**Background**

A robot maker sells through dealers to iron foundries. Their largest sand moulds are too wide to ram by hand from the edge. The dealers want one large six-axis robot arm that rams these moulds with a pneumatic rammer and, with the rammer off, lifts cores and castings. It stands on its own floor plate. Its control cabinet exists and stands apart.

**Goals**

- Carry 175 kg at 3.05 m, measured from the base axis to the wrist's centre, with the load's centre of mass up to 200 mm from the centre of the tool face.
- Turn through at least 300° on its base. Reach 90°/s at the three main joints and 100°/s at the wrist joints.
- Return to a taught position within 0.2 mm at the tool face.
- Last 1.5 million full forward reaches.
- Let a dealer's fitter change a base or arm motor, or the whole wrist, on site with hand tools and a hoist.
- Works cost below €25,000 without the cabinet, at 1,500 a year.

**Constraints**

- Tool face to ISO 9409-1-160.
- The base also fits the dealers' pedestals: eight M24 bolts on an 800 mm circle, in pairs 15° apart on the diagonals.
- The rammer is chosen: a body 50 mm square, with two M8 threads 44 mm apart in each of two opposite sides, and air at 6 bar.
- Floor area within 1.2 × 1.4 m, without plugged cables. Mass below 1,700 kg with floor plate and rammer.
- 400 V three-phase, 2.8 kW on average. Cables arrive at the back of the base.
- IP67, among sand, dust and spray.
- ISO 10218-1. Any joint can be freed by hand with the drives off.
- The maker is an iron foundry with a machine shop. It has no gear grinder, and no fitters to spare for adjusting gears.

## Design

**What 175 kg at 3 m asks of each joint**

Stretched out, the load's centre lies 1.135 + 1.605 + 0.4 = 3.14 m from the shoulder. That makes 175 × 9.81 × 3.14 = 5.4 kNm, and I estimate 7.2 kNm more for the arm's own weight. The drive works hardest at about 50° of lean, where the two still make 10.9 kNm but a balancer gives less help.

| Axis | Worst holding load | Drive, rated |
|---|---|---|
| 1, base | none | 3.1 kNm; 7.8 peak |
| 2, shoulder | 10.9, less 3.9 from a balancer = 7.0 kNm | 38 Nm × 241 × 0.8 = 7.3 kNm |
| 3, elbow | 5.4 kNm | 6.0 kNm, the reducer's limit |
| 4, forearm roll | 175 × 9.81 × 0.4 = 0.69; 0.75 kNm with the wrist | 25 Nm × 50.5 × 0.94 = 1.19 kNm |
| 5, wrist tilt | 0.75 kNm | 1.16 kNm |
| 6, tool | 175 × 9.81 × 0.2 = 0.34 kNm | 7.5 Nm × 121 × 0.8 = 0.73 kNm |

Axes 1 to 3 share one motor size, which serves the cost aim. At 110°/s the shoulder motor turns at 241 × 110 / 6 = 4,420 rpm, where its back-EMF is 361 V. The 400 V supply leaves little above that.

**Choices that shape the arm**

| Question | Option | Result |
|---|---|---|
| Who holds the arm up? | Motor alone | 12.6 kNm, 1.7 times the rated drive |
| | Counterweight 0.6 m behind the shoulder | 6,300 / (9.81 × 0.6) = 1,070 kg; the total nears 2.4 t |
| | **Spring balancer** | 6.3 kNm at full lean; chosen |
| How does the forearm roll? | Bought hollow reducer | less play, but a sixth bought reducer |
| | **Two spur stages round a hollow shaft** | cut in-house, with a 56 mm cable passage; chosen for cost |
| Where does motor 5 go? | On the tilt axis, outside the fork | it stands out by 196 mm on one side |
| | **265 mm behind, inside the wrist** | needs three gears; chosen |

**Balancer**

The rod pulls on an ear 200 mm from the shoulder axis. Three nested springs give about 90 N/mm together. They pull 13 kN with the arm upright and, 212 mm later at 85° of lean, 32 kN on a lever of 196 mm: 6.3 kNm. At 50° it is 21 kN on 182 mm, or 3.9 kNm. The middle spring is wound the other way, so the coils can't mesh. I estimate a stress swing of 345 MPa per full stroke in the outer spring, so all three are shot-peened and preset.

**Gears without a grinder**

Axes 1, 2, 3, 5 and 6 use bought cycloidal reducers with their own main bearings. Axis 1 adds a 20:116 spur pair, which moves its motor aside and frees the centre for cables.

Axis 4 is 15:136, then 14:78. Its three centres are bored in one set-up, and neither mesh is adjusted. Hobbed, hardened flanks need 0.12 mm of play per mesh. At the forearm that is 0.12/117 + 0.12/(102 × 5.57) = 0.00124 rad, or 4.3 arcmin.

The hollow shaft runs in two taper roller bearings. The forearm bends it most behind the front one: about 5 kNm on a 103 mm section with a 60 mm bore (95 cm³) is 53 MPa at rest, reversing as the forearm rolls. The shoulder there has a 10 mm fillet.

In the wrist, 36, 84 and 61 teeth span the 265 mm. Two gears of the same ratio would need a wheel 333 mm across, where the cheek is 232 mm high.

**Hard stops and freeing a joint**

Axes 1, 2, 3 and 5 have hard stops. The base's pin takes 7.8 kNm / 0.275 m = 28 kN, 87 mm above its boss, which is about 390 MPa in its 40 mm shank. It is therefore 42CrMo4. That covers the drive's push only: at 110°/s the load alone, 3.46 m out, brings ½ × 175 × 6.6² = 3.8 kJ, which 28 kN would need 0.14 m to stop. Before release the stop needs an energy absorber, worked out together with pin and lug for the whole arm at full speed. The brief's 300° turn leaves it 20° at each end, or 0.275 × 0.35 = 0.10 m, so pin and lug must bear more than 28 kN. Axes 2 and 3 stop on rubber only 22 and 12 mm thick. At the shoulder the load alone brings ½ × 175 × 6.0² = 3.2 kJ, or 145 kN over 22 mm, where the drive's peak gives 71 kN. Both need longer dampers, sized with their lugs and the balancer's stroke for full speed; the shoulder's must leave 83° of lean for the reach. Every motor has a spring-applied brake. Six sealed buttons on the frame release them one by one from the cabinet's unswitched 24 V. A freed shoulder or elbow can drop, so a warning to support the arm belongs beside them; it isn't drawn yet.

**Pieces and processes at 1,500 a year**

| Family | Material | Process | What it asks of the shape |
|---|---|---|---|
| Foot, frame, arms, elbow, wrist, balancer housing | ductile iron | sand casting, machining | draft, core openings, 3 mm stock on machined faces |
| Gear and cable lids, motor caps | aluminium A356 | gravity die casting | draft, metal behind each screw seat |
| Motor bodies | aluminium 6063-T6 | extrusion, boring | a constant section, with channels for the tie bolts |
| Pinions, idler, small wheels | 16MnCr5 | hobbing, case-hardening | room for the hob to run out |
| Large wheels of axes 1 and 4 | 42CrMo4 | hobbing, hardening at the teeth only | ground seats to centre them |
| Shafts, pins, rod | mostly 42CrMo4 | turning, grinding | lead-in cones for the seals on the hollow shaft and the rod |
| Hood, brackets | DC01 | laser, bending | inside radius equal to thickness |
| Floor plate | S235, 25 mm | plasma, drilling | twelve anchors, eight M24 threads |
| Lid and cap gaskets; hood and pocket seals | NBR; foam | die cutting | flat outlines |
| Tool plate and cheeks | aluminium 6061-T6 | turning, milling | screw seats on both faces of the plate |

Iron suits the maker's own foundry, and hollow sections keep the total under the mass limit. Reducers, motor kits, brakes, resolvers, bearings and plugs are bought.

**Cables past six joints**

The motor harness rises through a sleeve in axis 1, climbs inside the lower arm, crosses the elbow and runs through the hollow forearm. Motor 6's leads coil round the tilt axis under a lid. A second bundle rises through the same sleeve, loops over the balancer, joins the harness inside the lower arm and brings power, fieldbus and air to sockets under the elbow. A hose goes on through the forearm to the rammer. The resolver board, its battery and the brake board share a sealed pocket in the frame.

**Building and servicing it**

Motors, balancer and wrist are built on benches. Reducer 1 joins frame and foot, and the cable sleeve follows. Then come lower arm, balancer, elbow, axis 4 gears, forearm and extender. The harnesses go in while the base and the extender's end are open, then the wrist goes on, and the tool last.

Motors 1 to 4 unbolt from outside, with the arm supported. Motor 4 slides out forwards, so the cable bracket in front of it comes off first. The wrist comes off at fifteen M10 screws. Motor 5 is plugged in behind that flange and motor 6 through the hollow trunnion, so the site spare is a whole wrist.

**Check against the brief**

| Target | Verdict |
|---|---|
| 175 kg at 3.05 m, centre 200 mm off | Reach met: 0.320 + 1.135 × sin 85° + 1.605 = 3.056 m. Holding torque to be tested: the estimate leaves only 4% to spare at the shoulder. The reducers' bearing loads are to be tested |
| 300° turn; 90 and 100°/s | Met: 340°, of which the base's absorber must leave 300°; 110°/s, and 120°/s at the slowest wrist joint |
| 0.2 mm repeatability | Missed when the load on axis 4 reverses with the wrist bent square: 0.00124 × 200 = 0.25 mm. This is the price of unground gears. Before release the 14:78 pair must go out for grinding, which adds to the works cost. Whether its bores and bearings then allow 0.06 mm of play, for (0.06/117 + 0.12/568) × 200 = 0.14 mm, has to be worked out, and the other five joints' share measured. Of that, axis 1's 20:116 pair alone can add 0.16/(174 × 35.6) × 3,056 = 0.08 mm; 0.22 mm would still miss, so its play must shrink too |
| 1.5 million reaches | To be tested; the springs decide |
| Motor or wrist change on site | Provided for in the layout; to be tested on the first robot |
| €25,000 | Not costed; to be worked out before release, with all outside work. Served by one motor size on three axes, axis 4 gears cut in-house and iron castings |
| ISO tool face, M24 pattern, rammer | Met: eleven M12 and a 12 mm pin on 160 mm; eight M24 on 800 mm, in pairs 15° apart; cheeks 50 mm apart, with M8 holes at 44 mm |
| 1.2 × 1.4 m | Met: 1.04 × 1.18 m over plate and sockets |
| 1,700 kg | Met: 1,476 kg |
| 400 V, 2.8 kW average | Voltage met; sockets at the back of the base, as asked; power to be tested |
| IP67 | To be tested. The foot drains below, so live parts in it are sealed singly |
| ISO 10218-1 | Missed at axes 1 to 3, whose stops aren't fit for full speed; brake release met, but for its warning; the rest to be assessed |

The model doesn't have these changes yet: its base stop still lacks the energy absorber and the pin and lug worked out with it, axes 2 and 3 have the short dampers, the 14:78 pair is still unground, the 20:116 pair has its full play and the warning beside the brake buttons is missing. Two more weak spots remain. At the end of axis 5's travel, motor 6's leads bend to about 26 mm radius, where I would like 34; their coil must be laid out wider. The springs' peening and presetting must be bought in.

design.py (build123d, millimetres) builds the pieces and their assembly, and ends with product, the parts list, where each made piece names the folder of its shop programs. Its other words: bodies: what moves as one, the first standing still; joins: how the copies of a body hold; joints: a tree, each at 0 in the pose drawn; loops: pins that close a linkage; couples: gears, screws, belts and cables; springs: their two ends; order: each copy with the way it comes from, and how far; show: about six seconds of the product at work; stands: false if it is held, hung or bolted down; mounted: what a wall, door or bench holds; yearly: how many are made in a year; spec: the ratings, loads, sizes and flows of such a product; drives: what moves each axis; tools: tool points with their payload; unit: two parts of one bought reducer or screw; harnesses: wires and cables with their ends, holds and runs, cut to length. Part 1 of 5:

FILE: design.py
"""Six-axis floor robot, 175 kg at 3.05 m, on its floor plate, with a pneumatic sand rammer."""

import math
from collections import defaultdict, namedtuple
from contextlib import contextmanager
from functools import cache

from build123d import *


# ---------------------------------------------------------------- axes
# In each link's own frame +X is forward, +Y is to the robot's left and +Z is up, with the arm at its zero marks.
PLATE_T = 25
SHOULDER_X, SHOULDER_Z = 320, 780
LOWER_ARM, ELBOW_RISE, FOREARM, WRIST = 1135, 200, 1592.5, 200
POSE = (10, 26, 22, 60, 54, 144)
RANGES = ((-170, 170), (-65, 85), (-180, 70), (-300, 300), (-130, 130), (-360, 360))
SPEEDS = (110, 110, 110, 170, 120, 190)

STOCK = 3  # on the machined faces of castings
EDGE = 0.5  # lead-in chamfer
EDGE_BREAK = 0.4  # on cut edges that a hand or hose meets
FIT = 0.04  # clearance of a pilot, off the shaft
PRESS = 0.04  # interference of a press fit, on the shaft
PIN_FIT = 0.02  # a diamond pin's shank is this much over its reamed hole (p6), its head under (f7)
SEAT = 0.01  # k5, in a small bearing
PITCH = {3: 0.5, 4: 0.7, 5: 0.8, 6: 1, 8: 1.25, 10: 1.5, 12: 1.75, 16: 2, 20: 1.5, 24: 3, 36: 3, 75: 1.5}
CLEAR = {3: 3.4, 4: 4.5, 5: 5.5, 6: 6.6, 8: 9, 10: 11, 12: 13.5, 16: 17.5, 20: 22, 24: 30}
COARSE = {4: 4.8, 5: 5.8, 6: 7}  # ISO 273 coarse, for extruded channels
HEAD = {3: 5.5, 4: 7, 5: 8.5, 6: 10, 8: 13, 10: 16, 12: 18, 16: 24}
COUNTERSINK = {CLEAR[5]: 11.2}  # on a clearance hole, for the head of ISO 10642
LARGE_WASHERS = {6: (6.4, 18, 1.6), 8: (8.4, 24, 2)}  # ISO 7093
CLINCH_HOLE = 8.7

PLAN = Plane.XY  # sketch x, y; depth z
SIDE = Plane.XZ  # sketch x, z; depth to the right, -y
END = Plane.YZ  # sketch y, z; depth forward, x
CUT = Mode.SUBTRACT


# ---------------------------------------------------------------- outlines and features
def polar(radius, angle, at=(0, 0)):
    return at[0] + radius * math.cos(math.radians(angle)), at[1] + radius * math.sin(math.radians(angle))


def spigot(seat):
    """The diameter that slides into a seat; it keeps a motor within 0.03 of its reducer's axis."""
    return seat - 0.03


def ring(circle, count, start=0.0, at=(0, 0)):
    return [polar(circle / 2, start + 360 * k / count, at) for k in range(count)]


def grid(xs, ys):
    return [(x, y) for x in xs for y in ys]


def slab(x0, x1, y0, y1, r):
    """The corner circles of a rounded rectangle."""
    return [(x1 - r, y0 + r, r), (x1 - r, y1 - r, r), (x0 + r, y1 - r, r), (x0 + r, y0 + r, r)]


def lozenge(*stations):
    """Circles (x, r) in a row, from front to rear, as an outline."""
    return [(x, 0, r) for x, r in (*stations, *stations[-2:0:-1])]


def wrap(circles, inset=0.0):
    """The face inside a band laid anticlockwise round circles (x, y, r)."""
    circles = [(x, y, r - inset) for x, y, r in circles]
    if len(circles) == 1:
        return Face(Wire.make_circle(circles[0][2], Plane(circles[0][:2])))
    pairs = list(zip(circles, circles[1:] + circles[:1]))
    normals = [math.degrees(math.atan2(b[1] - a[1], b[0] - a[0]) - math.acos((a[2] - b[2]) / math.dist(a[:2], b[:2]))) for a, b in pairs]
    edges = []
    for k, (a, b) in enumerate(pairs):
        sweep = (normals[k] - normals[k - 1]) % 360
        edges.append(Edge.make_three_point_arc(*(polar(a[2], normals[k] - sweep * f, a) for f in (1, 0.5, 0))))
        edges.append(Edge.make_line(polar(a[2], normals[k], a), polar(b[2], normals[k], b)))
    return Face(Wire(edges))


def outline(points):
    """The face inside corners (x, y) or (x, y, radius)."""
    corners = [Vector(p[0], p[1]) for p in points]
    arcs = []
    for k, corner in enumerate(corners):
        if len(points[k]) == 2:
            arcs.append([corner])
            continue
        back, on = ((corners[j % len(corners)] - corner).normalized() for j in (k - 1, k + 1))
        half, r = math.radians(back.get_angle(on)) / 2, points[k][2]
        leg = r / math.tan(half)
        arcs.append([corner + back * leg, corner + (back + on).normalized() * (r / math.sin(half) - r), corner + on * leg])
    edges = []
    for arc, following in zip(arcs, arcs[1:] + arcs[:1]):
        if len(arc) == 3:
            edges.append(Edge.make_three_point_arc(*arc))
        edges.append(Edge.make_line(arc[-1], following[0]))
    return Face(Wire(edges))


def shifted(plane, x=0.0, y=0.0, z=0.0, turn=0.0):
    return Plane(plane.location * Location((x, y, z), turn))


def prism(plane, face, z0, z1, mode=Mode.ADD):
    extrude(plane.offset(z0) * face, amount=z1 - z0, dir=plane.z_dir, mode=mode)


def disc(plane, d, z0, z1, at=(0, 0), mode=Mode.ADD):
    prism(plane, wrap([(*at, d / 2)]), z0, z1, mode)


def turned(plane, points, mode=Mode.ADD, arc=360):
    """Revolves corners (r, z) about the plane's normal."""
    upright = Plane(plane.origin, x_dir=plane.x_dir, z_dir=-plane.y_dir)
    revolve(upright * outline(points), Axis(plane.origin, plane.z_dir), arc, mode=mode)


def lofted(plane, sections, mode=Mode.ADD, ruled=False):
    """Lofts sections (depth, face)."""
    add(Solid.make_loft([plane.offset(z) * face.outer_wire() for z, face in sections], ruled), mode=mode)


def pad(plane, circles, *levels, mode=Mode.ADD):
    """A drafted pad: its outline at levels (depth, inset)."""
    if len(circles) == 1:
        x, y, r = circles[0]
        turned(shifted(plane, x, y), [(0, levels[0][0]), *((r - inset, z) for z, inset in levels), (0, levels[-1][0])], mode)
    else:
        lofted(plane, [(z, wrap(circles, inset)) for z, inset in levels], mode, ruled=True)


def crowned(plane, circles, z0, z1, inset, edge, mode=Mode.ADD):
    """A pad that is drafted from z0 to z1, where its edge is rounded."""
    solid = Solid.make_loft([plane.offset(z) * wrap(circles, i).outer_wire() for z, i in ((z0, 0), (z1, inset))], True)
    add(solid.fillet(edge, solid.edges().group_by(Axis(plane.origin, plane.z_dir))[-1 if z1 > z0 else 0]), mode=mode)


def bosses(plane, points, d, z0, z1, mode=Mode.ADD, draft=4):
    """Round bosses, d across at z1."""
    height = abs(z1 - z0)
    way = plane.z_dir * (z1 - z0)
    root = d / 2 + height * math.tan(math.radians(draft))
    add([Solid.make_cone(root, d / 2, height, Plane(plane.from_local_coords((*p, z0)), z_dir=way)) for p in points], mode=mode)


# Machined features. The tool enters at depth z0 of the plane and stops at z1.
Hole = namedtuple("Hole", "name plane points z0 z1 d kind", defaults=("drill",))  # drill, blind (with the drill's point), countersunk, tap, ream or sink (flat floor)
Seat = namedtuple("Seat", "name plane z0 z1 d open at mouth", defaults=(0, (0, 0), None))  # open: free as cast; mouth: depth of its chamfer
Flat = namedtuple("Flat", "name plane z0 z1 x0 x1 y0 y1")
Groove = namedtuple("Groove", "name plane z0 z1 d width at")
Slot = namedtuple("Slot", "name plane z0 z1 start end width")
Nick = namedtuple("Nick", "name z0 z1 floor mouth")  # a turned groove in the diameter mouth
FLAT_CORNER, DATUM_D, DATUM_DEPTH = 10, 6, 8


def datum(axis, plane, at, z, inward):
    """Each joint has a reamed seat in both of its links. The calibration tool spans the two, which finds the axis's zero."""
    return Hole(f"axis {axis} calibration seat", plane, [at], z, z + inward * DATUM_DEPTH, DATUM_D, "ream")


def scallops(plane, circles, points, z0, z1, width):
    """Screw seats that are open toward the nearest edge of an outline."""
    edge = wrap(circles).outer_wire()
    ends = [Vector(p) + (edge.closest_points(Vector(p))[0] - Vector(p)).normalized() * width for p in points]
    return [Slot("screw seats", plane, z0, z1, p, (round(e.X, 1), round(e.Y, 1)), width) for p, e in zip(points, ends)]


def cutters(f):
    """What a feature takes away."""
    if isinstance(f, Hole):
        way = f.plane.z_dir * (f.z1 - f.z0)
        drill = Solid.make_cylinder(f.d / 2, way.length)
        if f.kind in ("blind", "ream"):
            drill = drill.fuse(Solid.make_cone(f.d / 2, 0, 0.3 * f.d, PLAN.offset(way.length)))
        if f.kind == "countersunk":
            drill = drill.fuse(Solid.make_cone(COUNTERSINK[f.d] / 2, 0, COUNTERSINK[f.d] / 2))
        return [Plane(f.plane.from_local_coords((*p, f.z0)), z_dir=way).location * drill for p in f.points]
    with BuildPart() as cutter:
        if isinstance(f, Seat):
            r, inward = f.d / 2, math.copysign(EDGE, f.z1 - f.z0)
            mouth = [] if f.mouth is None else [(r, f.mouth - inward), (r + 2 * EDGE, f.mouth - inward), (r, f.mouth + inward)]
            turned(shifted(f.plane, *f.at), [(0, f.z0), (r, f.z0), *mouth, (r, f.z1), (0, f.z1)])
        elif isinstance(f, Flat):
            prism(f.plane, wrap(slab(f.x0, f.x1, f.y0, f.y1, FLAT_CORNER)), f.z0, f.z1)
        elif isinstance(f, Groove):
            inner, outer = (f.d - f.width) / 2, (f.d + f.width) / 2
            turned(shifted(f.plane, *f.at), [(inner, f.z0), (outer, f.z0), (outer, f.z1), (inner, f.z1)])
        elif isinstance(f, Nick):
            floor, air = f.floor / 2, f.mouth / 2 + math.copysign(0.1, f.mouth - f.floor)
            turned(PLAN, [(floor, f.z0), (air, f.z0), (air, f.z1), (floor, f.z1)])
        else:
            prism(f.plane, wrap([(*f.start, f.width / 2), (*f.end, f.width / 2)]), f.z0, f.z1)
    return cutter.solids()


def machine(features):
    add([solid for f in features for solid in cutters(f)], mode=CUT)


def cast(body, *cores):
    add(body)
    for core in cores:
        add(core, mode=CUT)


# A round piece: (z, d, z, d, ..., z) along its outside, and along its bore. Its lead (z, depth) is a cone that takes a seal's lip or a needle bearing onto it.
Round = namedtuple("Round", "outside bore lead", defaults=((), None))
LEAD_ANGLE = 20  # DIN 3760


def steps(sizes, side, square=(), lead=None):
    """Corners (r, z) of a stepped outside (side 1) or bore (side -1), with a chamfer on each edge that stands out, but at the places that stay square."""
    places, diameters, points = sizes[::2], sizes[1::2], []
    for k, d in enumerate(diameters):
        for z, j, way in ((places[k], k - 1, 1), (places[k + 1], k + 1, -1)):
            stands_out = d > 0 and z not in square and (not 0 <= j < len(diameters) or side * (d - diameters[j]) > 2 * EDGE)
            depth, length = (lead[1], lead[1] / math.tan(math.radians(LEAD_ANGLE))) if lead and z == lead[0] else (EDGE, EDGE)
            points += [(d / 2 - side * depth, z), (d / 2, z + way * length)][::way] if stands_out else [(d / 2, z)]
    return points


def stepped(shape, square=()):
    bore = shape.bore or (shape.outside[0], 0, shape.outside[-1])
    turned(PLAN, steps(shape.outside, 1, square, shape.lead) + steps(bore, -1)[::-1])


# Involute spur gears, 20 degrees, with a tooth gap on +X. The flanks stay as hobbed and hardened, for want of a gear grinder
Gear = namedtuple("Gear", "module teeth shift backlash", defaults=(0, 0.08))


def tip(gear):
    return gear.module * (gear.teeth + 2 + 2 * gear.shift)


def centres(a, b):
    return a.module * (a.teeth + b.teeth) / 2


def meshed(driver, angle, toward, gear):
    """The angle at which a gear that lies toward that side meshes with its driver."""
    return toward + 180 + (180 + (toward - angle) * driver.teeth) / gear.teeth


def gap_angle(gear, r):
    """Half the angle of the gap that the hob leaves at radius r."""
    pitch, slope = gear.module * gear.teeth / 2, math.tan(math.radians(20))
    root = pitch + gear.module * (gear.shift - 1.25)
    reach = math.acos(min(root / r, 1))
    turns = [reach * k / 40 for k in range(-40, 41)]
    flank = lambda x: math.pi * gear.module / 4 + gear.backlash / 2 + (x - pitch - gear.shift * gear.module) * slope
    return math.degrees(max(t + (flank(r * math.cos(t)) - r * math.sin(t)) / pitch for t in turns))


def toothed(gear):
    """The gear's outline."""
    root = tip(gear) / 2 - 2.25 * gear.module
    flank = [(r, gap_angle(gear, r)) for r in (root + gear.module * f for f in (0, 0.06, 0.2, 0.45, 0.8, 1.3, 1.8, 2.25))]
    edges = []
    for k in range(gear.teeth):
        middle, following = 360 * k / gear.teeth, 360 * (k + 1) / gear.teeth
        down, up = [polar(r, middle - a) for r, a in flank[::-1]], [polar(r, middle + a) for r, a in flank]
        edges += [Edge.make_spline(down), Edge.make_line(down[-1], up[0]), Edge.make_spline(up)]
        edges.append(Edge.make_three_point_arc(up[-1], polar(tip(gear) / 2, (middle + following) / 2), polar(tip(gear) / 2, following - flank[-1][1])))
    return Face(Wire(edges))


def face_of(shape, gear):
    """Where the teeth start and end on a round piece."""
    k = 2 * shape.outside[1::2].index(tip(gear))
    return shape.outside[k], shape.outside[k + 2]


def geared(shape, gear):
    """A round piece with teeth on the step that has the gear's tip diameter."""
    prism(PLAN, toothed(gear), *face_of(shape, gear))
    if len(shape.outside) > 3:
        stepped(Round([size - 6 * gear.module if k % 2 and size == tip(gear) else size for k, size in enumerate(shape.outside)], lead=shape.lead), square=face_of(shape, gear))
    if shape.bore:
        turned(PLAN, [(0, shape.bore[0]), *steps(shape.bore, -1), (0, shape.bore[-1])], CUT)


def block(x0, x1, y0, y1, z0, z1, mode=Mode.ADD):
    add(Solid.make_box(x1 - x0, y1 - y0, z1 - z0, Plane((x0, y0, z0))), mode=mode)


def hexagon(flats, z0, z1, mode=Mode.ADD):
    prism(PLAN, outline(ring(flats / math.cos(math.radians(30)), 6)), z0, z1, mode)


KEY_OVER = 3.3  # depth of a DIN 6885 keyway in the hub


def keyway(bore, width, z0, z1):
    block(0, bore / 2 + KEY_OVER, -width / 2, width / 2, z0, z1, CUT)


# A sheet on XY from x = 0 to length, with flanges folded up to the heights (at x = 0, at x = length); 0 for none.
# Holes are (x, y, d) in the floor and (z, y, d) in the flanges. The inside radius is one thickness.
Folded = namedtuple("Folded", "t length width heights floor_holes flange_holes")


def folded(sheet):
    t, length, (first, second) = sheet.t, sheet.length, sheet.heights
    start = [(t, t, t), (t, first), (0, first), (0, 0, 2 * t)]
    end = [(length, 0, 2 * t), (length, second), (length - t, second), (length - t, t, t)] if second else [(length, 0), (length, t)]
    prism(SIDE, outline(start + end), -sheet.width / 2, sheet.width / 2)
    for x, y, d in sheet.floor_holes:
        disc(PLAN, d, 0, t, (x, y), CUT)
    for z, y, d in sheet.flange_holes:
        disc(END, d, 0, length, (y, z), CUT)


# ---------------------------------------------------------------- standard parts
@cache
def make_screw(d, length):
    """ISO 4762."""
    with BuildPart() as screw:
        head = HEAD[d] / 2
        turned(PLAN, [(0, -length), (d / 2 - 0.4, -length), (d / 2, 0.4 - length), (d / 2, 0), (head, 0), (head, 0.9 * d), (head - 0.1 * d, d), (0, d)])
        hexagon(0.8 * d, 0.45 * d, d, CUT)
    return screw.part


@cache
def make_countersunk_screw(d, length):
    """ISO 10642."""
    with BuildPart() as screw:
        head = COUNTERSINK[CLEAR[d]] / 2
        turned(PLAN, [(0, -length), (d / 2 - 0.4, -length), (d / 2, 0.4 - length), (d / 2, d / 2 - head), (head, 0), (0, 0)])
        hexagon(0.6 * d, -0.4 * d, 0, CUT)
    return screw.part


@cache
def make_hex_bolt(d, length):
    """ISO 4017."""
    with BuildPart() as bolt:
        stepped(Round((-length, d, 1)))
        hexagon(1.5 * d, 0, 0.625 * d)
    return bolt.part


@cache
def make_ring(bore, outside, width):
    """A washer, bush or bearing ring."""
    with BuildPart() as part:
        stepped(Round((0, outside, width), (0, bore, width)))
    return part.part


@cache
def make_washer(bore, outside, t):
    with BuildPart() as washer:
        disc(PLAN, outside, 0, t)
        disc(PLAN, bore, 0, t, mode=CUT)
    return washer.part


WAVE_ROOM, WAVE_FREE, WAVE_STRIP, WAVE_LOAD = 2, 2.3, 0.6, {42: 100, 72: 200}  # N in its room, by seat


@cache
def make_wave_washer(seat):
    wave = [(seat * (k / 4 - 0.5), (WAVE_FREE - WAVE_STRIP) * (k % 2)) for k in range(5)]
    with BuildPart() as washer:
        prism(SIDE, outline(wave + [(x, z + WAVE_STRIP) for x, z in wave[::-1]]), -seat, seat)
        add(make_washer(seat - 9, seat - 1, WAVE_FREE), mode=Mode.INTERSECT)
    return washer.part


@cache
def make_lock_nut(d):
    """ISO 7040."""
    flats, height, top = {5: (8, 4.7, 6.2), 6: (10, 5.2, 7)}[d]
    with BuildPart() as nut:
        hexagon(flats, 0, height)
        disc(PLAN, 0.9 * flats, height, top)
        disc(PLAN, d, 0, top, mode=CUT)
    return nut.part


@cache
def make_dowel(d, length):
    """A pin or a sealing cap."""
    with BuildPart() as dowel:
        stepped(Round((0, d, length)))
    return dowel.part


@cache
def make_diamond_pin(d, length):
    """Its lower half is pressed in. The upper half bears on two lands only, and leaves its hole room along x."""
    r, land = d / 2, d / 8
    with BuildPart() as pin:
        stepped(Round((0, d + PIN_FIT, length / 2, d - PIN_FIT, length)))
        for side in (-1, 1):
            prism(PLAN, outline([(side * x, side * y) for x, y in ((land, -r), (d, -r), (d, r), (land, r), (r - land, 0))]), length / 2, length, CUT)
    return pin.part


@cache
def make_set_screw(d, length):
    """ISO 4026."""
    with BuildPart() as screw:
        stepped(Round((-length, d, 0)))
        hexagon(d / 2, -d / 2, 0, CUT)
    return screw.part


@cache
def make_nut(d, flats, height):
    with BuildPart() as nut:
        hexagon(flats, 0, height)
        disc(PLAN, d, 0, height, mode=CUT)
    return nut.part


BEARINGS = {"6004": (20, 42, 12), "6204": (20, 47, 14), "NJ2205": (25, 52, 18), "6207": (35, 72, 17), "61817": (85, 110, 13),
            "32020": (100, 150, 32), "32930": (150, 210, 38)}


def inner_rib(number):
    bore, outside, _ = BEARINGS[number]
    return bore + (0.45 if number[0] == "3" else 0.32) * (outside - bore)


def raceway(number, play=0.0):
    """Where the two rings part."""
    d, width = inner_rib(number) + play, BEARINGS[number][2]
    return (0, d, width) if number[0] in "3N" else (0, d, width / 3 - play, d + 3, 2 * width / 3 + play, d, width)


@cache
def make_inner_ring(number):
    bore, _, width = BEARINGS[number]
    with BuildPart() as part:
        stepped(Round(raceway(number), (0, bore, width)))
    return part.part


@cache
def make_outer_ring(number):
    _, outside, width = BEARINGS[number]
    with BuildPart() as part:
        stepped(Round((0, outside, width), raceway(number, 0.06)))
    return part.part


@cache
def make_lip_seal(bore, outside, width):
    """DIN 3760."""
    r, rim = bore / 2, outside / 2
    with BuildPart() as seal:
        turned(PLAN, [(r + 1, 0), (rim, 0), (rim, width), (rim - 1.5, width), (rim - 1.5, 2), (r + 2.5, 2), (r + 2.5, width - 1), (r, width - 1), (r, width - 2)])
    return seal.part


O_RING_CORD, O_RING_GROOVE, O_RING_DEPTH = 3, 4, 2.4
THIN_CORD, THIN_GROOVE, THIN_DEPTH = 2, 2.8, 1.5


def ring_groove(seat, z):
    """For a thin O-ring on a spigot."""
    return Nick("O-ring groove", z - THIN_GROOVE / 2, z + THIN_GROOVE / 2, seat - 2 * THIN_DEPTH, seat)


@cache
def make_o_ring(mean, cord=O_RING_CORD):
    with BuildPart() as o_ring:
        Torus(mean / 2, cord / 2)
    return o_ring.part


CIRCLIPS = {20: (19, 1.3, 1.2, 2.6), 35: (33, 1.6, 1.5, 3.9), 42: (44.5, 1.85, 1.75, 4.1), 47: (49.5, 1.85, 1.75, 4.4), 72: (75, 2.65, 2.5, 6.4)}  # groove and its width, ring's section


def circlip_groove(size, z, side):
    """On that side of a bearing's face at z."""
    floor, width, *_ = CIRCLIPS[size]
    return Nick("circlip groove", *sorted((z, z + side * width)), floor, size)


@cache
def make_circlip(size):
    """DIN 471 on a shaft, DIN 472 in a bore."""
    floor, _, thick, wide = CIRCLIPS[size]
    inner, outer = sorted((floor / 2, floor / 2 + math.copysign(wide, size - floor)))
    with BuildPart() as clip:
        turned(PLAN, [(inner, -thick / 2), (outer, -thick / 2), (outer, thick / 2), (inner, thick / 2)], arc=340)
    return clip.part


@cache
def make_clinch_nut():
    """M6."""
    with BuildPart() as nut:
        turned(PLAN, [(3, -0.9), (CLINCH_HOLE / 2, -0.9), (CLINCH_HOLE / 2, 0), (5.5, 0), (5.5, 4), (3, 4)])
    return nut.part


@cache
def make_protective_plug():
    with BuildPart() as plug:
        stem = DATUM_D / 2 + 0.15
        turned(PLAN, [(0, -6), (stem, -6), (stem, 0), (11, 0), (10, 12, 4), (0, 12)])
    return plug.part


@cache
def make_key(width, height, length):
    """DIN 6885 A, along z, standing on x = 0."""
    with BuildPart() as key:
        prism(END, wrap([(0, z, width / 2) for z in ((width - length) / 2, (length - width) / 2)]), 0, height)
    return key.part


PLUG_SEAT = 27  # the spot face under its collar


@cache
def make_oil_plug():
    """M20 x 1.5, with a seal in its collar."""
    with BuildPart() as plug:
        stepped(Round((-14, 20, 0, 25, 4)))
        hexagon(10, -4, 4, CUT)
    return plug.part


VENT = (8, 7)  # its thread


@cache
def make_vent_plug():
    with BuildPart() as plug:
        stepped(Round((-VENT[1], VENT[0], 0, 10, 6)))
        hexagon(11, 0, 3.5)
    return plug.part


@cache
def make_eye_bolt():
    """DIN 580, M16."""
    with BuildPart() as bolt:
        turned(PLAN, [(0, -27), (8, -27), (8, 0), (17.5, 0), (17.5, 6), (12, 13), (0, 13)])
        with Locations(shifted(SIDE, 0, 34)):
            Torus(24.5, 7)
    return bolt.part


# Block clamps stand on z = 0; their bores (x, d) run along y at half their height, where they are split. The halves are drawn as one, with their seam
# The screws of a tapped clamp come from below, pass the lower half and draw the upper one down by its inserts.
Clamp = namedtuple("Clamp", "length height bores screws tapped", defaults=(False,))
TWIN_SCREWS, SINGLE_SCREWS, CLAMP_T, CLAMP_SINK, CLAMP_INSERT = grid((-50, 50), (0,)), grid((-22, 22), (0,)), 24, 1, 14
TWIN_CLAMP = Clamp(116, 40, ((-24, 19), (24, 19)), tuple(TWIN_SCREWS))
ARM_CLAMP = TWIN_CLAMP._replace(tapped=True)
FOOT_CLAMP = ARM_CLAMP._replace(bores=((-24, 22), (24, 19)))
TRUNK_CLAMP = Clamp(60, 40, ((0, 22),), tuple(SINGLE_SCREWS))
DRESS_CLAMP = Clamp(60, 30, ((0, 19),), tuple(SINGLE_SCREWS))
BRANCH_CLAMP = Clamp(60, 30, ((0, 11),), tuple(SINGLE_SCREWS))
SMALL_CLAMP = Clamp(58, 20, ((0, 10),), tuple(SINGLE_SCREWS))
CHEEK_CLAMP = SMALL_CLAMP._replace(bores=((0, 8),))
RIB_CLAMP = Clamp(52, 40, ((13, 11),), ((0, 0),), True)


@cache
def make_clamp(clamp):
    corners, split_at = slab(-clamp.length / 2, clamp.length / 2, -CLAMP_T / 2, CLAMP_T / 2, 5), clamp.height / 2
    with BuildPart() as part:
        for z0, z1, inset in ((0, split_at - 0.4, 0), (split_at - 0.4, split_at + 0.4, 0.8), (split_at + 0.4, clamp.height, 0)):
            prism(PLAN, wrap(corners, inset), z0, z1)
        for x, d in clamp.bores:
            disc(SIDE, d, -CLAMP_T, CLAMP_T, (x, split_at), CUT)
        machine([Hole("screw holes", PLAN, clamp.screws, 0, clamp.height - CLAMP_INSERT * clamp.tapped, CLEAR[6])])
        if clamp.tapped:
            machine([Hole("inserts", PLAN, clamp.screws, clamp.height, clamp.height - CLAMP_INSERT, 6)])
        else:
            machine([Hole("screw seats", PLAN, clamp.screws, clamp.height, clamp.height - CLAMP_SINK, 11)])
    return part.part


def make_bracket(sheet):
    with BuildPart() as bracket:
        folded(sheet)
    return bracket.part


GLAND_IN, GLAND_OUT = 10, 22


@cache
def make_hose_gland():
    with BuildPart() as gland:
        turned(PLAN, [(0, -GLAND_IN), (10, -GLAND_IN), (10, GLAND_OUT, 4), (0, GLAND_OUT)])
        hexagon(24, 0, 14)
        disc(PLAN, 10, -GLAND_IN, GLAND_OUT, mode=CUT)
    return gland.part


DAMPER_D, DAMPER_H, DAMPER_FLOOR = 44, 22, 6


@cache
def make_damper(screw):
    with BuildPart() as damper:
        r, hole, well = DAMPER_D / 2, CLEAR[screw] / 2, HEAD[screw] / 2 + 1
        turned(PLAN, [(hole, 0), (r, 0), (r - 1, DAMPER_H, 4), (well, DAMPER_H), (well, DAMPER_FLOOR), (hole, DAMPER_FLOOR)])
    return damper.part


LID_GASKET = 0.5  # its screws squeeze it by a fifth; drawn as cut


def gasket(circles, rim, *patterns):
    """A flat frame; patterns are (places, hole diameter)."""
    prism(PLAN, wrap(circles), 0, LID_GASKET)
    prism(PLAN, wrap(circles, rim), 0, LID_GASKET, CUT)
    machine([Hole("holes", PLAN, places, 0, LID_GASKET, d) for places, d in patterns])


# ---------------------------------------------------------------- servo motors
# The flange's face is z = 0 and the shaft points to -z.
Motor = namedtuple("Motor", "name side circle bolt pilot o_ring flange body end bore stator rotor shield brake bearing shaft reach key end_screw tie tie_circle window plug torque amps")
LARGE = Motor("Large", side=176, circle=200, bolt=12, pilot=130, o_ring=148, flange=24, body=225, end=285, bore=156, stator=(33, 189), rotor=110, shield=192, brake=36,
              bearing="6207", shaft=32, reach=75, key=(10, 8, 28), end_screw=8, tie=6, tie_circle=170, window=42, plug=40, torque=38, amps=28)
MEDIUM = Motor("Medium", side=132, circle=150, bolt=8, pilot=80, o_ring=93, flange=24, body=250, end=300, bore=112, stator=(33, 193), rotor=74, shield=196, brake=30,
               bearing="6207", shaft=32, reach=125, key=None, end_screw=None, tie=5, tie_circle=128, window=30, plug=23, torque=25, amps=10.5)
SMALL = Motor("Small", side=108, circle=128, bolt=8, pilot=80, o_ring=93, flange=16, body=151, end=196, bore=90, stator=(25, 113), rotor=58, shield=116, brake=26,
              bearing="6004", shaft=19, reach=50, key=(6, 6, 18), end_screw=6, tie=4, tie_circle=104, window=26, plug=17, torque=7.5, amps=5.2)
# At their rated torques the three work with 14.5, 20.5 and 20.3 kPa of shear in the air gap.
MOTOR_PILOT, MOTOR_SPIGOT, MOTOR_SEAL, AIR_GAP, CAP_WALL, CAP_STOCK, TIE_SINK = 5, 6, 7, 0.8, 5, 2, 10
RESOLVER_D, RESOLVER_H, RESOLVER_SUNK, RESOLVER_COLLAR, RESOLVER_ROTOR, RESOLVER_BORE = 52, 22, 3, 8, 30, 12
KEY_PROUD, END_WINDING, SHIELD_PIN, BRAKE_PILOT, BRAKE_DOWEL = 3, 9, (5, 16), 4, (5, 12)


def octagon(flats, r):
    return [(*p, r) for p in ring((flats - 2 * r) / math.cos(math.radians(22.5)), 8, 22.5)]


def motor_bolts(m, at=(0, 0)):
    return ring(m.circle, 4, 45, at)


def motor_ties(m):
    return ring(m.tie_circle, 4, 22.5)


def tie_length(m):
    return 10 * ((m.end - TIE_SINK - 2) // 10)


def motor_seal(m):
    bore, outside, _ = BEARINGS[m.bearing]
    return bore, outside - 10, MOTOR_SEAL


def brake_face(m):
    return m.shield + BEARINGS[m.bearing][2] + 7


def brake_seat(m):
    """Bored with the rear bearing's seat; it centres the brake, and the resolver in the brake's back."""
    return BEARINGS[m.bearing][1] - 8


def brake_screws(m):
    return ring(m.bore - 26, 3, 60)


def brake_dowel(m):
    return polar(m.bore / 2 - 13, 120)


def shield_places(m):
    """Beside the brake's flat: the holes for the phases and for the thermistor's leads, and the earth screw."""
    return (m.bore / 2 - 8, 0), (m.bore / 2 - 10, -18), (m.bore / 2 - 10, 21)


def resolver_face(m):
    return brake_face(m) + m.brake - RESOLVER_SUNK


def key_middle(m):
    return 2 + m.key[2] / 2 - m.reach


def lead_height(m):
    return (m.body + m.end) / 2 - 2


def motor_seat(name, m, plane, at, z, out, wall):
    """Pilot and blind threads for a motor on the face at depth z; out (1 or -1) is the side on which it stands."""
    return [Seat(f"{name} pilot", plane, z + out, z - out * (wall + 1), m.pilot, m.pilot - 4 * STOCK, at, z),
            Hole(f"{name} threads", plane, motor_bolts(m, at), z, z - out * (1.5 * m.bolt + 1), m.bolt, "tap")]


def flange_groove(m):
    return ring_groove(m.bore, m.flange + MOTOR_SPIGOT / 2)


def cap_groove(m):
    return ring_groove(m.bore + 2, m.body - MOTOR_SPIGOT / 2)


def front_grooves(m):
    """The front bearing locates the rotor: each of its rings lies between a shoulder and a circlip. The grooves in the flange and on the shaft."""
    bore, outside, width = BEARINGS[m.bearing]
    return circlip_groove(outside, m.flange, 1), circlip_groove(bore, m.flange - width, -1)


def motor_flange_cuts(m):
    _, outside, width = BEARINGS[m.bearing]
    top = m.flange + MOTOR_SPIGOT
    return [Seat("seal bore", PLAN, top, -MOTOR_PILOT - 0.5, motor_seal(m)[1]),
            Seat("bearing seat", PLAN, top + 1, m.flange - width, outside - 2 * SEAT, motor_seal(m)[1], mouth=top),
            Hole("bolt holes", PLAN, motor_bolts(m), m.flange, 0, CLEAR[m.bolt]),
            Hole("tie threads", PLAN, motor_ties(m), m.flange, 0, m.tie, "tap"),
            Groove("O-ring groove", PLAN, 0, O_RING_DEPTH, m.o_ring, O_RING_GROOVE, (0, 0))]


def motor_flange_outline(m):
    return slab(-m.side / 2, m.side / 2, -m.side / 2, m.side / 2, 14)


@cache
def make_motor_flange(m):
    with BuildPart() as flange:
        prism(PLAN, wrap(motor_flange_outline(m)), 0, m.flange)
        stepped(Round((-MOTOR_PILOT, spigot(m.pilot), m.flange / 2, spigot(m.bore), m.flange + MOTOR_SPIGOT)))
        machine([*motor_flange_cuts(m), flange_groove(m)])
        machine(front_grooves(m)[:1])
    return flange.part


def motor_section(m):
    """The extrusion: eight sides, with two grooves in each of the four main ones."""
    half, corner = m.side / 2, m.side / 2 * math.tan(math.radians(22.5))
    groove = lambda y: [(half, y - 3), (half - 3, y - 2), (half - 3, y + 2), (half, y + 3)]
    face = [(half, -corner), *groove(-round(corner / 2)), *groove(round(corner / 2)), (half, corner)]
    return [polar(math.hypot(x, y), math.degrees(math.atan2(y, x)) + 90 * k) for k in range(4) for x, y in face]


def shield_pin_hole(m, outer, inner):
    """A pin through the body's wall keeps the shield, which takes the brake's torque."""
    return Hole("pin hole", SIDE, [(0, m.shield + 8)], outer, inner, SHIELD_PIN[0], "blind")


def motor_body_cuts(m):
    return [shield_pin_hole(m, m.side / 2, m.bore / 2)]


def motor_body_bore(m):
    return m.flange, m.bore, m.shield, m.bore + 2, m.body


@cache
def make_motor_body(m):
    with BuildPart() as body:
        prism(PLAN, outline(motor_section(m)), m.flange, m.body)
        turned(PLAN, [(0, m.flange), *steps(motor_body_bore(m), -1), (0, m.body)], CUT)
        machine([Hole("tie channels", PLAN, motor_ties(m), m.body, m.flange, COARSE[m.tie]), *motor_body_cuts(m)])
    return body.part


def motor_shield_shape(m):
    """The rear bearing's seat is H6: the ring floats on its wave washer."""
    _, outside, width = BEARINGS[m.bearing]
    return Round((m.shield, m.bore + 2 + 2 * PRESS, brake_face(m)), (m.shield, outside + SEAT, m.shield + width + WAVE_ROOM, brake_seat(m), brake_face(m)))


def motor_shield_cuts(m):
    face, (phases, thermistor, earth) = brake_face(m), shield_places(m)
    return [Hole("brake threads", PLAN, brake_screws(m), face, m.shield, m.tie, "tap"),
            Hole("dowel hole", PLAN, [brake_dowel(m)], face, face - 7, BRAKE_DOWEL[0], "ream"),
            Hole("lead hole", PLAN, [phases], face, m.shield, 12), Hole("thermistor hole", PLAN, [thermistor], face, m.shield, 6),
            Hole("earth thread", PLAN, [earth], face, face - 9, 4, "tap"), shield_pin_hole(m, m.bore / 2 + 1.1, m.bore / 2 - 8)]


@cache
def make_motor_shield(m):
    with BuildPart() as shield:
        stepped(motor_shield_shape(m))
        machine(motor_shield_cuts(m))
    return shield.part


def motor_cap_spigot(m):
    return m.body - MOTOR_SPIGOT, spigot(m.bore + 2), m.body


@cache
def motor_cap_body(m):
    with BuildPart() as body:
        crowned(PLAN, octagon(m.side + 4, 8), m.body - CAP_STOCK, m.end, 1.5, 5)
        bosses(PLAN, [(0, 0)], m.bore + 2 + 2 * CAP_STOCK, m.body - 1, m.body - MOTOR_SPIGOT - CAP_STOCK, draft=3)
    return body.part


@cache
def motor_cap_room(m):
    mouth = m.body - MOTOR_SPIGOT - CAP_STOCK - 1
    with BuildPart() as room:
        turned(PLAN, [(0, mouth), (m.bore / 2 - 2.5, mouth), (m.bore / 2 - 5, m.end - CAP_WALL, 8), (0, m.end - CAP_WALL)])
    return room.part


def socket_outline(m, start=None):
    half = round(0.205 * m.side)
    return slab(-half, half, start or m.body, 2 * lead_height(m) - m.body, 6)


def socket_screws(m):
    return grid((1 - m.window / 2, m.window / 2 - 1), (m.body + 5, 2 * lead_height(m) - m.body - 5))


def socket_groove(m):
    return Groove("O-ring groove", END, m.side / 2, m.side / 2 + THIN_DEPTH, m.window + 5, THIN_GROOVE, (0, lead_height(m)))


def motor_cap_cuts(m):
    half = m.side / 2
    return [Hole("tie holes", PLAN, motor_ties(m), m.body, m.end - TIE_SINK + 1, CLEAR[m.tie]),
            Hole("tie seats", PLAN, motor_ties(m), m.end, m.end - TIE_SINK, HEAD[m.tie] + 1, "sink"),
            Flat("socket seat", END, half + 3, half, -half / 2 - 12, half / 2 + 12, m.body - 12, m.end + 12),
            Seat("lead window", END, half, m.bore / 2 - 10, m.window, at=(0, lead_height(m))),
            Hole("socket threads", END, socket_screws(m), half, half - 9, 4, "tap")]


@cache
def make_motor_cap(m):
    start, size, _ = motor_cap_spigot(m)
    with BuildPart() as cap:
        cast(motor_cap_body(m), motor_cap_room(m))
        turned(PLAN, [(0, start - 5), (0, start), *steps(motor_cap_spigot(m), 1, [m.body]), (size, m.body), (size, start - 5)], CUT)
        for feature in (cap_groove(m), *motor_cap_cuts(m)):
            machine([feature])
    return cap.part


GEAR_4_BACKLASH = 0.06  # off each gear of a mesh
PINION_4, PINION_4_END, PINION_4_FACE = Gear(1.5, 15, 0.3, GEAR_4_BACKLASH), -106, 28
NECK_D, NECK_LENGTH, NECK_FILLET = 19.5, 18, 5  # the hob runs out here
NEEDLE = (17, 25, 16)  # NK 17/16 in the gear cover carries the shaft's tip, so that the pinion lies between bearings


def motor_shaft_shape(m):
    bore = BEARINGS[m.bearing][0]
    face = PINION_4_END + PINION_4_FACE
    drive = (m.shaft - 0.02,) if m.key else (NEEDLE[0] - SEAT, PINION_4_END, tip(PINION_4), face, NECK_D, face + NECK_LENGTH, m.shaft)
    return Round((-m.reach, *drive, -MOTOR_PILOT - 2, bore + SEAT, m.flange, bore + 5 + PRESS, m.shield, bore + SEAT,
                  brake_face(m), bore - 3 + PRESS, resolver_face(m), RESOLVER_BORE + 0.02, resolver_face(m) + RESOLVER_H), lead=None if m.key else (-m.reach, 1))


def keyseat(shaft, key, middle):
    width, height, length = key
    return Slot("keyseat", END, shaft / 2, shaft / 2 + KEY_PROUD - height, (0, middle - (length - width) / 2), (0, middle + (length - width) / 2), width)


def end_thread(m):
    return Hole("end thread", PLAN, [(0, 0)], -m.reach, 2 * m.end_screw + 4 - m.reach, m.end_screw, "tap")


@cache
def make_motor_shaft(m):
    with BuildPart() as shaft:
        if m.key:
            stepped(motor_shaft_shape(m))
            machine([keyseat(m.shaft, m.key, key_middle(m)), end_thread(m)])
        else:
            geared(motor_shaft_shape(m), PINION_4)
            r, shoulder = NECK_D / 2, PINION_4_END + PINION_4_FACE + NECK_LENGTH
            turned(PLAN, [(0, shoulder - 6), (r, shoulder - 6), (r, shoulder, NECK_FILLET), (r + 5.5, shoulder), (r + 5.5, shoulder + 1), (0, shoulder + 1)])
        machine(front_grooves(m)[1:])
    return shaft.part


@cache
def make_stator(m):
    z0, z1 = m.stator
    with BuildPart() as stator:
        stepped(Round((z0, m.bore - 8, z0 + END_WINDING, m.bore + 2 * PRESS, z1 - END_WINDING, m.bore - 8, z1),
                      (z0, m.rotor + 8, z0 + END_WINDING, m.rotor + 2 * AIR_GAP, z1 - END_WINDING, m.rotor + 8, z1)))
    return stator.part


@cache
def make_rotor(m):
    z0, z1 = m.stator[0] + END_WINDING, m.stator[1] - END_WINDING
    with BuildPart() as rotor:
        stepped(Round((z0, m.rotor, z1), (z0, BEARINGS[m.bearing][0] + 5, z1)))
    return rotor.part


@cache
def make_brake(m):
    z0, z1, shaft = brake_face(m), brake_face(m) + m.brake, BEARINGS[m.bearing][0]
    with BuildPart() as brake:
        stepped(Round((z0 - BRAKE_PILOT, spigot(brake_seat(m)), z0, m.bore - 14, z1, RESOLVER_D + 4, z1 + RESOLVER_COLLAR),
                      (z0 - BRAKE_PILOT, shaft + 2, z0 + 0.4, shaft + 11, resolver_face(m), RESOLVER_D, z1 + RESOLVER_COLLAR)))
        block(m.bore / 2 - 15, m.bore, -m.bore, m.bore, z0, z1, CUT)  # the stator's leads pass here
        machine([Hole("screw holes", PLAN, brake_screws(m), z1, z0, CLEAR[m.tie]), Hole("dowel hole", PLAN, [brake_dowel(m)], z0, z0 + 7, BRAKE_DOWEL[0] + 0.02)])
    return brake.part


def make_brake_hub(m):
    bore = BEARINGS[m.bearing][0]
    return make_ring(bore - 3, bore + 10, m.brake - 8)


def make_resolver_stator():
    return make_ring(RESOLVER_ROTOR + 0.6, RESOLVER_D + 0.02, RESOLVER_H)


def make_resolver_rotor():
    return make_ring(RESOLVER_BORE, RESOLVER_ROTOR, RESOLVER_H)


SOCKET_PLATE, SOCKET_OUT, MOTOR_6_FACE = 6, 14, 80


def socket_places(m):
    """Of the power and the resolver socket. A wrist motor has them on a box, where they face the bore of the forearm or of axis 5."""
    apart = (-9, m.plug / 2 + 4.5)
    return [(0, MOTOR_6_FACE + s) for s in apart] if m is SMALL else [(s, lead_height(m)) for s in apart]


@cache
def make_motor_sockets(m):
    half, start, boxed = m.side / 2, MOTOR_6_FACE - 22, m is SMALL
    with BuildPart() as sockets:
        prism(END, wrap(socket_outline(m, start * boxed)), half, half + SOCKET_PLATE)
        if boxed:
            crowned(END, slab(-18, 18, start + 1, m.body - 1, 6), half + 1, half + SOCKET_OUT - 2, 0.5, 2)
        for size, at in zip((m.plug, 12), socket_places(m)):
            disc(END, size, half + 2, half + SOCKET_OUT, at)
        machine([Hole("screw holes", END, socket_screws(m), half + SOCKET_PLATE, half, CLEAR[4]), socket_groove(m)])
    return sockets.part


# ---------------------------------------------------------------- cycloidal reducers with their own main bearings
# The case's flange starts at z = 0 and the output carrier faces +z.
def clusters(angles, *rows):
    return [polar(r, a + step * (k - (count - 1) / 2)) for a in angles for r, count, step in rows for k in range(count)]


Reducer = namedtuple("Reducer", "name pilot back flange thick nose front carrier out bore case_screw case_holes out_screw out_holes ratio kg o_ring oil_way")
REDUCER_1 = Reducer("Reducer 1", 400, 15, 490, 30, 420, 99, 340, 113, 138, 16, ring(452, 16, 11.25), 16, ring(290, 16, 11.25), 35.61, 86, 250, ((-105, 0),))
REDUCER_2 = Reducer("Reducer 2", 340, 70, 395, 35, 335, 68, 290, 81, 62, 12, ring(368, 24, 7.5), 16, clusters((90, 210, 330), (124, 4, 14), (92, 2, 20)), 241, 102, 128, ())
REDUCER_3 = Reducer("Reducer 3", 260, 35, 345, 28, 284, 64, 250, 76, 62, 12, ring(315, 24, 7.5), 12, clusters((20, 140, 260), (102, 4, 13), (78, 3, 17)), 241, 56, 128, (polar(48, 80),))
REDUCER_5 = Reducer("Reducer 5", 160, 10, 200, 16, 160, 44, 130, 53, 44, 8, ring(180, 12, 15), 10, ring(100, 12, 15), 121, 10, 120, ())
REDUCER_6 = Reducer("Reducer 6", 150, 30, 192, 18, 150, 27, 120, 33, 40, 8, ring(172, 12, 15), 10, ring(76, 10, 18), 121, 9.3, None, ())
THROUGH_BOLT_SEAT = 1  # reducer 5 is bolted through its carrier
CARRIER_DOWEL = (52, 0)  # clocks the tool flange on reducer 6


def case_groove(r):
    """For the O-ring between the case's flange and its housing."""
    z0, z1 = (r.thick, r.thick - O_RING_DEPTH) if r is REDUCER_5 else (0, O_RING_DEPTH)
    return Groove("O-ring groove", PLAN, z0, z1, r.pilot + 6, O_RING_GROOVE, (0, 0))


def carrier_groove(r):
    return Groove("O-ring groove", PLAN, r.out, r.out - O_RING_DEPTH, r.o_ring, O_RING_GROOVE, (0, 0))


def make_reducer_case(r):
    with BuildPart() as case:
        stepped(Round((-r.back, spigot(r.pilot), 0, r.flange, r.thick, spigot(r.nose), r.front), (-r.back, spigot(r.carrier) + 0.1, r.front)))
        machine([Hole("bolt holes", PLAN, r.case_holes, r.thick, 0, CLEAR[r.case_screw]), case_groove(r)])
    return case.part


def input_collar(r):
    return 182 if r is REDUCER_1 else r.bore + 8


def make_reducer_carrier(r):
    with BuildPart() as carrier:
        stepped(Round((-r.back, spigot(r.carrier), r.out), (-r.back, r.bore, r.out)))
        if r.o_ring:
            machine([carrier_groove(r), Hole("oil way", PLAN, r.oil_way, r.out, -r.back, 16)])
        if r is REDUCER_5:
            machine([Hole("bolt holes", PLAN, r.out_holes, -r.back, r.out, CLEAR[r.out_screw]), Hole("bolt seats", PLAN, r.out_holes, -r.back, THROUGH_BOLT_SEAT, 18)])
        else:
            machine([Hole("threads", PLAN, r.out_holes, r.out, r.out - 2 * r.out_screw, r.out_screw)])
        if r is REDUCER_6:
            disc(PLAN, 8, r.out - 11, r.out, CARRIER_DOWEL, CUT)
        if r is REDUCER_1:
            disc(PLAN, 170.1, -r.back, 10, mode=CUT)
        if r in (REDUCER_1, REDUCER_5):
            disc(PLAN, input_collar(r) + 0.1, 0, 10, mode=CUT)
    return carrier.part


WHEEL_1_SEAT, WHEEL_1_BORE, WHEEL_1_SCREWS = 45, 150, ring(176, 8)
WHEEL_5_SEAT, WHEEL_5_BORE, WHEEL_5_KEY = 14, 25, (8, 7, 14)


def make_reducer_input(r):
    """The reducer's input gear; its teeth lie inside the unit."""
    with BuildPart() as gear:
        if r is REDUCER_1:
            stepped(Round((-WHEEL_1_SEAT - 8, WHEEL_1_BORE - FIT, -WHEEL_1_SEAT, 200, -r.back - 1, 170, 0.1, input_collar(r), 9.9), (-WHEEL_1_SEAT - 8, r.bore, 9.9)))
            machine([Hole("threads", PLAN, WHEEL_1_SCREWS, -WHEEL_1_SEAT, 20 - WHEEL_1_SEAT, 8)])
        elif r is REDUCER_5:
            stepped(Round((-WHEEL_5_SEAT - 17, WHEEL_5_BORE + PRESS, -WHEEL_5_SEAT, r.bore - 0.1, 0.1, input_collar(r), 9.9, r.bore - 0.1, 30)))
            machine([keyseat(WHEEL_5_BORE + PRESS, WHEEL_5_KEY, -WHEEL_5_SEAT - 8)])
        else:
            m, face = INPUT_MOTORS[r.name]
            stepped(Round((face + MOTOR_PILOT + 3, r.bore - 0.5, 20), (face + MOTOR_PILOT + 3, m.shaft - 0.05, face + m.reach + 2, 0, 20)))
            keyway(m.shaft, m.key[0], face, face + m.reach)
    return gear.part


# ---------------------------------------------------------------- floor plate and foot
PLATE_X, PLATE_L, PLATE_W = -45, 850, 1180
PLATE_OUTLINE = slab(PLATE_X - PLATE_L / 2, PLATE_X + PLATE_L / 2, -PLATE_W / 2, PLATE_W / 2, 6)
ANCHORS = [(PLATE_X + sx * x, sy * y) for x, y in ((310, 505), (290, 415), (100, 435)) for sx in (-1, 1) for sy in (-1, 1)]
FEET = (45, 135, 225, 315)
FOOT_BOLTS = [polar(400, a + side * 7.5) for a in FEET for side in (-1, 1)]
FOOT_EYES = grid((-292, 292), (-338, 338))
FOOT_JACKS = grid((-338, 338), (-292, 292))
FOOT_PAD, BOLT_SEAT, FOOT_TOP, FOOT_DECK, FRAME_FACE = 45, 42, 190, 152, 295
CARRIER_1_FACE = FRAME_FACE - REDUCER_1.out
FOOT_RIBS = [side * a for a in range(27, 150, 9) for side in (-1, 1)]
TUNNEL_X, TUNNEL_FRONT, TUNNEL_HALF, TUNNEL_DRAFT, TUNNEL_TOP, TUNNEL_ROOF = -400, -232, 157, 4, 186, 160
TUNNEL_WALL, TUNNEL_ARCH = 15, 100  # inside, the tunnel ends a wall short of its front, in an arch that carries the dome
HOOD_END, HOOD_SCREWS = -627, grid((-378,), (-120, -40, 40, 120))
STOP_RADIUS, STOP_ANGLE, STOP_SEAT, STOP_SHANK = 275, 20, 180, 40  # 385 MPa in the shank at peak torque
STOP_AT = polar(STOP_RADIUS, STOP_ANGLE)
STOP_BOSS, STOP_BOSS_END = 64, 108  # the boss goes on under the dome, round and below the pin's bore
SLEEVE_D, SLEEVE_SEAL = 130, (130, 160, 12)
FOOT_CLAMP_X, FOOT_CLAMP_WALL, FOOT_EARTH = -355, 15, (-340, 100)
HOOD_LUG_X, HOOD_LUG_Y, HOOD_LUG_Z = -420, 135, 26
FOOT_DATUM, FOOT_VENT = (228, 0, 194), (*polar(290, 85.5), 160)

FLOOR_PLATE_CUTS = [Hole("foot threads", PLAN, FOOT_BOLTS, 0, -PLATE_T, 24, "tap")]
ANCHOR_HOLES = Hole("anchor holes", PLAN, ANCHORS, 0, -PLATE_T, 26)


@cache
def make_floor_plate():
    with BuildPart() as plate:
        prism(PLAN, wrap(PLATE_OUTLINE), -PLATE_T, 0)
        chamfer(plate.edges().group_by(Axis.Z)[-1], EDGE_BREAK)
        machine([ANCHOR_HOLES, *FLOOR_PLATE_CUTS])
    return plate.part


@cache
def make_floor_anchor():
    """Stud, plate washer and nut, above the concrete."""
    with BuildPart() as anchor:
        stepped(Round((-PLATE_T, 20, 0, 80, 8, 20, 30)))
        hexagon(30, 8, 24)
    return anchor.part


@cache
def foot_toe():
    """One of the four feet, along +X: a pad between two gussets."""
    with BuildPart() as toe:
        pad(PLAN, [(280, -110, 14), (384, -108, 14), (480, -12, 14), (480, 12, 14), (384, 108, 14), (280, 110, 14)],
            (-STOCK, 0), (FOOT_PAD - 2, 2), (FOOT_PAD + 2, 6))
        for side in (-1, 1):
            lofted(PLAN, [(z, wrap([(285, side * 105, r), (x, side * 105, r)])) for z, x, r in ((30, 384, 14), (132, 304, 10), (138, 296, 6))], ruled=True)
    return toe.part


@cache
def hood_lugs():
    with BuildPart() as lugs:
        for y in (-HOOD_LUG_Y, HOOD_LUG_Y):  # for the hood's floor
            pad(PLAN, slab(HOOD_LUG_X - STOCK, TUNNEL_X + 22, y - 19, y + 19, 6), (1, 0), (42, 1))
    return lugs.part

@cache
def foot_room():
    with BuildPart() as room:
        turned(PLAN, [(0, -10), (312, -10), (305, 123, 20), (212, FOOT_DECK + 10, 10), (182, FOOT_DECK + 10, 4), (168, FOOT_DECK - STOCK), (0, FOOT_DECK - STOCK)])
        pad(PLAN, slab(218, 420, -116, 116, 45), (200, 0), (67, 18), mode=CUT)  # under the front pocket
        bosses(PLAN, [STOP_AT], STOP_BOSS, STOP_SEAT, STOP_BOSS_END, CUT, draft=2)
        tunnel = (TUNNEL_X - 40, TUNNEL_FRONT - TUNNEL_WALL, TUNNEL_WALL - TUNNEL_HALF, TUNNEL_HALF - TUNNEL_WALL)
        pad(PLAN, slab(*tunnel, TUNNEL_ARCH)[:2] + slab(*tunnel, 25)[2:], (-10, 0), (TUNNEL_ROOF - 10, 5), (TUNNEL_ROOF, 15))
        pad(PLAN, [(0, 0, 72)], (100, 0), (220, 4))
        pad(PLAN, slab(290, 350, -14, 14, 8), (-10, 0), (15, 6))  # drain notch in the skirt
        add(hood_lugs(), mode=CUT)
    return room.part


@cache
def foot_body():
    with BuildPart() as body:
        turned(PLAN, [(0, 1), (331, 1), (323, 136, 12), (236, 172, 8), (222, 174), (220, FOOT_TOP), (0, FOOT_TOP)])
        add([Rot(0, 0, a) * foot_toe() for a in FEET])
        with BuildPart(mode=Mode.PRIVATE) as rib:
            lofted(END, [(x, outline([(-10, z - 24), (10, z - 24), (6, z, 4), (-6, z, 4)])) for x, z in ((233, 169), (238, 183), (314, 146), (318, 133))], ruled=True)
        add([Rot(0, 0, a) * rib.part for a in FOOT_RIBS])
        crowned(PLAN, slab(TUNNEL_X, TUNNEL_FRONT, -TUNNEL_HALF, TUNNEL_HALF, 18), 1, TUNNEL_TOP + STOCK, TUNNEL_DRAFT, 6)
        pad(PLAN, slab(236, 420, -98, 98, 30), (200, 0), (85, 16), mode=CUT)  # front pocket
        bosses(PLAN, [STOP_AT], STOP_BOSS, 75, STOP_SEAT + STOCK, draft=2)
        for *at, z in (FOOT_DATUM, FOOT_VENT):
            bosses(PLAN, [at], 26, 70, z, draft=1.5)
        add(hood_lugs())
    return body.part


FOOT_CUTS = [
    *(Flat("sole", shifted(PLAN, turn=a), -STOCK, 0, 280, 498, -128, 128) for a in FEET),
    Seat("screw face", PLAN, FOOT_DECK - STOCK, FOOT_DECK, 330, 130),
    Seat("seal seat", PLAN, FOOT_DECK - 1, FOOT_DECK + SLEEVE_SEAL[2], SLEEVE_SEAL[1], 130, mouth=FOOT_DECK),
    Seat("carrier seat", PLAN, FOOT_TOP + 1, CARRIER_1_FACE, REDUCER_1.carrier, 130, mouth=FOOT_TOP),
    Hole("carrier holes", PLAN, REDUCER_1.out_holes, CARRIER_1_FACE, FOOT_DECK - STOCK, CLEAR[16]),
    Hole("bolt seats", PLAN, FOOT_BOLTS, FOOT_PAD + 2, BOLT_SEAT, 50, "sink"),
    Hole("bolt holes", PLAN, FOOT_BOLTS, BOLT_SEAT, -0.5, CLEAR[24], "sink"),
    Hole("lifting and levelling threads", PLAN, FOOT_EYES + FOOT_JACKS, FOOT_PAD + 2, -STOCK, 16, "tap"),
    Seat("stop pin face", PLAN, STOP_SEAT + STOCK, STOP_SEAT, 70, at=STOP_AT),
    Seat("stop pin bore", PLAN, STOP_SEAT + 1, STOP_SEAT - 58, STOP_SHANK, at=STOP_AT, mouth=STOP_SEAT),
    Flat("hood seat", PLAN, TUNNEL_TOP + STOCK, TUNNEL_TOP, -415, -335, -175, 175),
    Hole("hood threads", PLAN, HOOD_SCREWS, TUNNEL_TOP, TUNNEL_TOP - 16, 6, "tap"),
    Flat("hood lug faces", PLAN, 0, 44, HOOD_LUG_X - 22, HOOD_LUG_X, -170, 170),
    Hole("hood floor threads", END, grid((-HOOD_LUG_Y, HOOD_LUG_Y), (HOOD_LUG_Z,)), HOOD_LUG_X, HOOD_LUG_X + 16, 6, "tap"),
    Hole("clamp screw seats", shifted(PLAN, FOOT_CLAMP_X, turn=90), TWIN_SCREWS, TUNNEL_TOP, TUNNEL_ROOF + FOOT_CLAMP_WALL, 11, "sink"),
    Hole("clamp holes", shifted(PLAN, FOOT_CLAMP_X, turn=90), TWIN_SCREWS, TUNNEL_ROOF + FOOT_CLAMP_WALL, TUNNEL_ROOF, CLEAR[6]),
    datum(1, PLAN, FOOT_DATUM[:2], FOOT_DATUM[2], -1),
    Hole("vent", PLAN, [FOOT_VENT[:2]], FOOT_VENT[2], 120, DATUM_D),
    Hole("earth thread", PLAN, [FOOT_EARTH], TUNNEL_ROOF, TUNNEL_ROOF + 15, 6, "tap"),
    Hole("oil drain 1", PLAN, REDUCER_1.oil_way, FOOT_DECK, CARRIER_1_FACE, 20, "tap")]  # reached through the tunnel


@cache
def make_foot():
    with BuildPart() as foot:
        cast(foot_body(), foot_room())
        machine(FOOT_CUTS)
    return foot.part


STOP_PIN = [(0, -46), (STOP_SHANK / 2 - 1, -46), (STOP_SHANK / 2 + PRESS, -44), (STOP_SHANK / 2 + PRESS, 0), (21.5, 0), (22, 0.5), (22, 20), (18, 98), (14, 102), (0, 102)]


@cache
def make_stop_pin():
    with BuildPart() as pin:
        turned(PLAN, STOP_PIN)
    return pin.part


# The hood lies upside down on the foot's tunnel: its sheet's y is the robot's x.
HOOD_T, HOOD_FRONT, HOOD_WIDE = 3, -345, 330
HOOD_X = (HOOD_END + HOOD_FRONT) / 2
PANEL_X, PANEL_Z, PANEL_SCREWS = HOOD_END + 2, 95, (-55, 55)
HOOD = Folded(HOOD_T, HOOD_WIDE, HOOD_FRONT - HOOD_END, (188, 188), [(HOOD_WIDE / 2 + y, x - HOOD_X, CLEAR[6]) for x, y in HOOD_SCREWS],
              [(TUNNEL_TOP + HOOD_T - PANEL_Z - z, PANEL_X + 22 - HOOD_X, CLEAR[6]) for z in PANEL_SCREWS])
PANEL_WIDE, HOOD_SIDE_SCREWS = HOOD_WIDE - 2 * HOOD_T, grid((PANEL_X + 22,), [PANEL_Z + z for z in PANEL_SCREWS])
POWER_AT, POWER_SCREWS, LINK_AT = (30, 20), grid((-40, 40), (-40, 40)), (115, 20)
POWER_THREAD, POWER_BACK, SHELL_MOUTH, SHELL_END = 75, -20, -6, -80
SUPPLY_AT, FIELDBUS_AT, AIR_AT, EARTH_AT = (-60, 45), (-105, 25), (-65, -5), (105, -45)
PANEL_HIGH, HOOD_FLOOR_Z, HOOD_FLOOR_SCREWS = 174, 2, grid((-HOOD_LUG_Y, HOOD_LUG_Y), (HOOD_LUG_Z - PANEL_Z,))
HOOD_FLOOR = Folded(HOOD_T, HOOD_LUG_X - PANEL_X + HOOD_T, PANEL_WIDE - 0.6, (34, 34), [], [(HOOD_LUG_Z - HOOD_FLOOR_Z, y, CLEAR[6]) for y, _ in HOOD_FLOOR_SCREWS])
PANEL = Folded(HOOD_T, PANEL_WIDE, PANEL_HIGH, (36, 36),
               [(PANEL_WIDE / 2 + y, z, d) for (y, z), d in ((POWER_AT, POWER_THREAD + 1), (LINK_AT, 20.5), (SUPPLY_AT, 20.5), (FIELDBUS_AT, 20.5), (AIR_AT, 20.5), (EARTH_AT, 6))]
               + [(PANEL_WIDE / 2 + y, z, CLEAR[6]) for y, z in HOOD_FLOOR_SCREWS]
               + [(PANEL_WIDE / 2 + POWER_AT[0] + y, POWER_AT[1] + z, CLEAR[5]) for y, z in POWER_SCREWS], [(22, z, CLINCH_HOLE) for z in PANEL_SCREWS])


@cache
def make_hood():
    with BuildPart() as hood:
        folded(HOOD)
    return hood.part


# Closed-cell EPDM foam keeps sand and spray out of the hood. The foot is open to the cable sleeve and drains under its skirt,
# so all that is live in it is sealed by itself: the sockets' backs are potted or take sealed plugs, and the phases run in a sleeve
FOAM_WIDE, FOAM_SQUEEZE, SIDE_SEAL_X = 10, 2, -370
PANEL_GAP = TUNNEL_TOP - PANEL_Z - PANEL_HIGH / 2


@cache
def make_roof_seal():
    """Over the connector plate's edge."""
    with BuildPart() as seal:
        prism(PLAN, wrap(slab(-FOAM_WIDE / 2, FOAM_WIDE / 2, -PANEL_WIDE / 2, PANEL_WIDE / 2, 2)), 0, PANEL_GAP + FOAM_SQUEEZE)
    return seal.part


@cache
def make_side_seal():
    """A wedge between the hood's side, x = 0, and the drafted tunnel."""
    thick = PANEL_WIDE / 2 - TUNNEL_HALF + FOAM_SQUEEZE
    with BuildPart() as seal:
        prism(PLAN, outline([(0, 1, 1), (thick, 1, 1), (thick + TUNNEL_DRAFT, TUNNEL_TOP, 1), (0, TUNNEL_TOP, HOOD_T)]), 0, FOAM_WIDE)
    return seal.part


@cache
def make_hood_floor():
    with BuildPart() as floor:
        folded(HOOD_FLOOR)
    return floor.part


@cache
def make_connector_plate():
    with BuildPart() as plate:
        folded(PANEL)
    return plate.part
